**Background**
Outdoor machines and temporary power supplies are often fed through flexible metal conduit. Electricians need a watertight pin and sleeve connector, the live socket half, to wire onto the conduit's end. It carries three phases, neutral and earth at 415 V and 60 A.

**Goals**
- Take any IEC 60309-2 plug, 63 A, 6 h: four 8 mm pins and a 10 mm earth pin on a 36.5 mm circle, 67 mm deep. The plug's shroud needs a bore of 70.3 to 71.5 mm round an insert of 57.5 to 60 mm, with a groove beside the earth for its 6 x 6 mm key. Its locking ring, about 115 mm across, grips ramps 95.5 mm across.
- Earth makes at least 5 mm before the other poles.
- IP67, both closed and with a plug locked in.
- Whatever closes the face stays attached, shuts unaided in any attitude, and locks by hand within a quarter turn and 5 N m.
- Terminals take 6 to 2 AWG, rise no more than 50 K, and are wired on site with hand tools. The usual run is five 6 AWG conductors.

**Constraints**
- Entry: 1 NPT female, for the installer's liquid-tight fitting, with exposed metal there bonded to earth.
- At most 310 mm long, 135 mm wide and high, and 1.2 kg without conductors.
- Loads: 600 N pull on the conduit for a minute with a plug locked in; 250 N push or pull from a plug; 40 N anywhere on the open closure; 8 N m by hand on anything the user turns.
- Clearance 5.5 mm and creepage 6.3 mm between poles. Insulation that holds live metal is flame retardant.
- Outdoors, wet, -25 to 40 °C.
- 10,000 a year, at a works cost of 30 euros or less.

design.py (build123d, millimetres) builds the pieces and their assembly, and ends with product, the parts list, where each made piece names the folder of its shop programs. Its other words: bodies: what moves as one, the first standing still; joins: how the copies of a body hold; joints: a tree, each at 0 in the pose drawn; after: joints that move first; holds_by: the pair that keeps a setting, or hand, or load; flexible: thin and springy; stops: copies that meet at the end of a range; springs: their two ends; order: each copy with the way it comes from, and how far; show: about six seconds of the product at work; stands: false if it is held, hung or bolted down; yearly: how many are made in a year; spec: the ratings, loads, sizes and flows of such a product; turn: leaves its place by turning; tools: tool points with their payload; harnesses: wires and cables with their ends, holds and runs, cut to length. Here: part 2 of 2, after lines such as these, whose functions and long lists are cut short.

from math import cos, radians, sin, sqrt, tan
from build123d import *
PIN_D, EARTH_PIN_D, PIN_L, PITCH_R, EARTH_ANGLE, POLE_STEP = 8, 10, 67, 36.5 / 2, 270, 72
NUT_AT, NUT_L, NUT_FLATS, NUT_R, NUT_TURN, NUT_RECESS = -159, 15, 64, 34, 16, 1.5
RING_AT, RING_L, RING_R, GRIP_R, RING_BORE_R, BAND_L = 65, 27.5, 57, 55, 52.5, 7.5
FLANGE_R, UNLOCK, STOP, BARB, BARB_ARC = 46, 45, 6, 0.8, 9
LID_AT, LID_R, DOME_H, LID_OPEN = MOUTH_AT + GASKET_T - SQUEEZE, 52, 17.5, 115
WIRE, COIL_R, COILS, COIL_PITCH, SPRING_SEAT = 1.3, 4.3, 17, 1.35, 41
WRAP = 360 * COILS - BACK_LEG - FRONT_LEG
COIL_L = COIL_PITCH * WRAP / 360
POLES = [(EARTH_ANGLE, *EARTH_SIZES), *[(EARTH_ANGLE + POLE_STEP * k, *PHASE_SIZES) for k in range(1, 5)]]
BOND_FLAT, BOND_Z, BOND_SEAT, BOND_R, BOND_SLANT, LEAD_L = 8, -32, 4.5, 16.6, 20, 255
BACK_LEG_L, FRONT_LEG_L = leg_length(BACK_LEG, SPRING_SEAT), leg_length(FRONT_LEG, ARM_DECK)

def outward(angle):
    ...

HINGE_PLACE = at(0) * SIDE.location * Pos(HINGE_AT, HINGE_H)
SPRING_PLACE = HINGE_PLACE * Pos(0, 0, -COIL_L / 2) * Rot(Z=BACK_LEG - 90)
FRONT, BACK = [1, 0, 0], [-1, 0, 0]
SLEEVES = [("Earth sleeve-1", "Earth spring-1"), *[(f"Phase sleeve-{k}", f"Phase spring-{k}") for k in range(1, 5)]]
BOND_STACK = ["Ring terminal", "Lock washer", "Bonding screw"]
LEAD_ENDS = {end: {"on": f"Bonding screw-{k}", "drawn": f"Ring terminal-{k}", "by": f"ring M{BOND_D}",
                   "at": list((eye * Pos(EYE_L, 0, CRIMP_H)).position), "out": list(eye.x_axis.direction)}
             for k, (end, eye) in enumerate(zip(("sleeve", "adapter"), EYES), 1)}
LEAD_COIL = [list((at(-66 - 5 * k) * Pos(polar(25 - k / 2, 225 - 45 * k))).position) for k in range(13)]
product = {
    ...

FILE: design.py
    "joins": [
        ["Mouth ring-1", "Front housing-1", "weld"],  # ultrasonic, on a mandrel in the well
        ["Hinge pin-1", "Front housing-1", "press"],
        ["Body seal-1", "Front housing-1", "press"],  # stretched onto the spigot
        ["Lid gasket-1", "Lid-1", "snap"],  # over the lip of its groove
        ["Bayonet ring-1", "Lid-1", "snap"],
        *[[spring, contact, "snap"] for contact, spring in SLEEVES],
    ],
    "joints": [
        {"name": "open", "type": "hinge", "on": "housing", "moves": "lid", "at": list(HINGE_PLACE.position), "axis": [0, -1, 0],
         "range": [0, LID_OPEN], "after": {"unlock": UNLOCK}},
        {"name": "unlock", "type": "hinge", "on": "lid", "moves": "ring", "at": [LID_AT + 1, 0, RING_R], "axis": FRONT,
         "range": [0, UNLOCK], "holds_by": ["Bayonet ring-1", "Mouth ring-1"]},
    ],
    "stops": [
        {"joint": "open", "at": 0, "between": ["Lid gasket-1", "Mouth ring-1"]},
        {"joint": "open", "at": LID_OPEN, "between": ["Lid-1", "Front housing-1"]},
        {"joint": "unlock", "at": 0, "between": ["Bayonet ring-1", "Mouth ring-1"]},
        {"joint": "unlock", "at": UNLOCK, "between": ["Bayonet ring-1", "Lid-1"]},
    ],
    "springs": [{"copy": "Lid spring-1",
                 "from": ["housing", list((SPRING_PLACE * Pos(COIL_R, -BACK_LEG_L)).position)],
                 "to": ["lid", list((SPRING_PLACE * Rot(Z=WRAP) * Pos(COIL_R, FRONT_LEG_L, COIL_L)).position)]}],
    # The lead is coiled by hand along the wall; its slack lets the back body be drawn a hand's width clear of the terminals for wiring
    "harnesses": [{"name": "Bonding lead", "after": "Bonding screw-1", "ends": LEAD_ENDS,
                   "runs": [{"via": ["sleeve", LEAD_L, *LEAD_COIL, "adapter"], "dressed": True}],
                   "wires": [["PE", "sleeve.1", "adapter.1", "AWG10 flex green-yellow"]]}],
    # Both ring terminals are crimped to the bonding lead before either is put on
    "order": [
        {"put": ["Front housing-1"]},
        {"put": ["Mouth ring-1"], "from": FRONT, "travel": 10},
        {"put": ["Contact carrier-1"], "from": FRONT, "travel": 90},
        {"group": "contacts", "steps": [
            {"put": ["Retainer-1"]},
            *[{"put": [copy], "from": FRONT, "travel": 100} for copies in SLEEVES for copy in copies],
            *[{"put": [f"Terminal screw-{2 * k + 1}", f"Terminal screw-{2 * k + 2}"], "from": outward(angle), "travel": 45}
              for k, (angle, *_) in enumerate(POLES)]]},
        {"put": ["@contacts"], "from": BACK, "travel": 70},
        {"put": ["Retainer screw-1"], "from": BACK, "travel": 55},
        *[{"put": [f"{name}-1"], "from": outward(EARTH_ANGLE), "travel": 45} for name in BOND_STACK],
        {"put": ["Lid spring-1"], "path": [[12, 0, 2], [30, 0, 20]]},
        {"group": "cover", "steps": [{"put": ["Lid-1"]}, {"put": ["Lid gasket-1"], "from": BACK, "travel": 50}]},
        {"put": ["@cover"], "from": FRONT, "travel": 45},
        {"put": ["Hinge pin-1"], "from": [0, -1, 0], "travel": 45},
        {"put": ["Bayonet ring-1"], "turn": {"at": [0, 0, RING_R], "axis": FRONT, "angle": UNLOCK}, "from": FRONT, "travel": 45},
        {"put": ["Body seal-1"], "from": BACK, "travel": 35},
        {"put": ["Back body-1"], "from": BACK, "travel": 35},
        {"put": [f"Body screw-{k}" for k in range(1, 5)], "from": BACK, "travel": 45},
        {"put": ["Gland nut-1"], "from": BACK, "travel": 20},
        {"put": ["Lock screw-1"], "from": outward(NUT_TURN + 90), "travel": 15},
        {"put": ["Lock screw-2"], "from": outward(NUT_TURN - 90), "travel": 15},
        {"group": "entry", "steps": [{"put": ["Conduit adapter-1"]}, {"put": ["Adapter gasket-1"], "from": FRONT, "travel": 20},
                                     *[{"put": [f"{name}-2"], "from": FRONT, "travel": 15} for name in BOND_STACK]]},
        {"put": ["@entry"], "from": BACK, "travel": 30},
        {"put": ["Adapter screw-1", "Adapter screw-2"], "from": BACK, "travel": 30},
    ],
    "show": [
        {"move": {"unlock": UNLOCK}, "seconds": 1},
        {"move": {"open": LID_OPEN}, "seconds": 2.5},
        {"move": {"open": 0}, "seconds": 1.5},
        {"move": {"unlock": 0}, "seconds": 1},
    ],
    "stands": False,
    "spec": {
        # The fault current holds behind the circuit's 60 A fuse
        "size": [277, 114, 119], "grams": 1020, "volts": 415, "amps": 60, "hz": 60, "ka": 10, "watts_lost": 3, "ip": 67,
        "mates": [["Contact carrier-1", "CEE 63 5 socket"], ["Conduit adapter-1", "1 NPT"]],
        "swap": {"pull": BACK, "grip": "Back body-1", "release": "the plug's bayonet ring", "live": True, "tools": False},
        # A minute's pull on the conduit, a hand on the ring and on the open lid, a plug's push and pull on each kind of sleeve
        "loads": [{"on": "Conduit adapter-1", "newtons": 667, "way": BACK},
                  {"joint": "unlock", "newton_metres": 10}, {"joint": "open", "newtons": 50},
                  *[{"on": contact, "newtons": 275 / len(POLES), "way": way} for contact, _ in SLEEVES[:2] for way in (FRONT, BACK)]],
    },
}
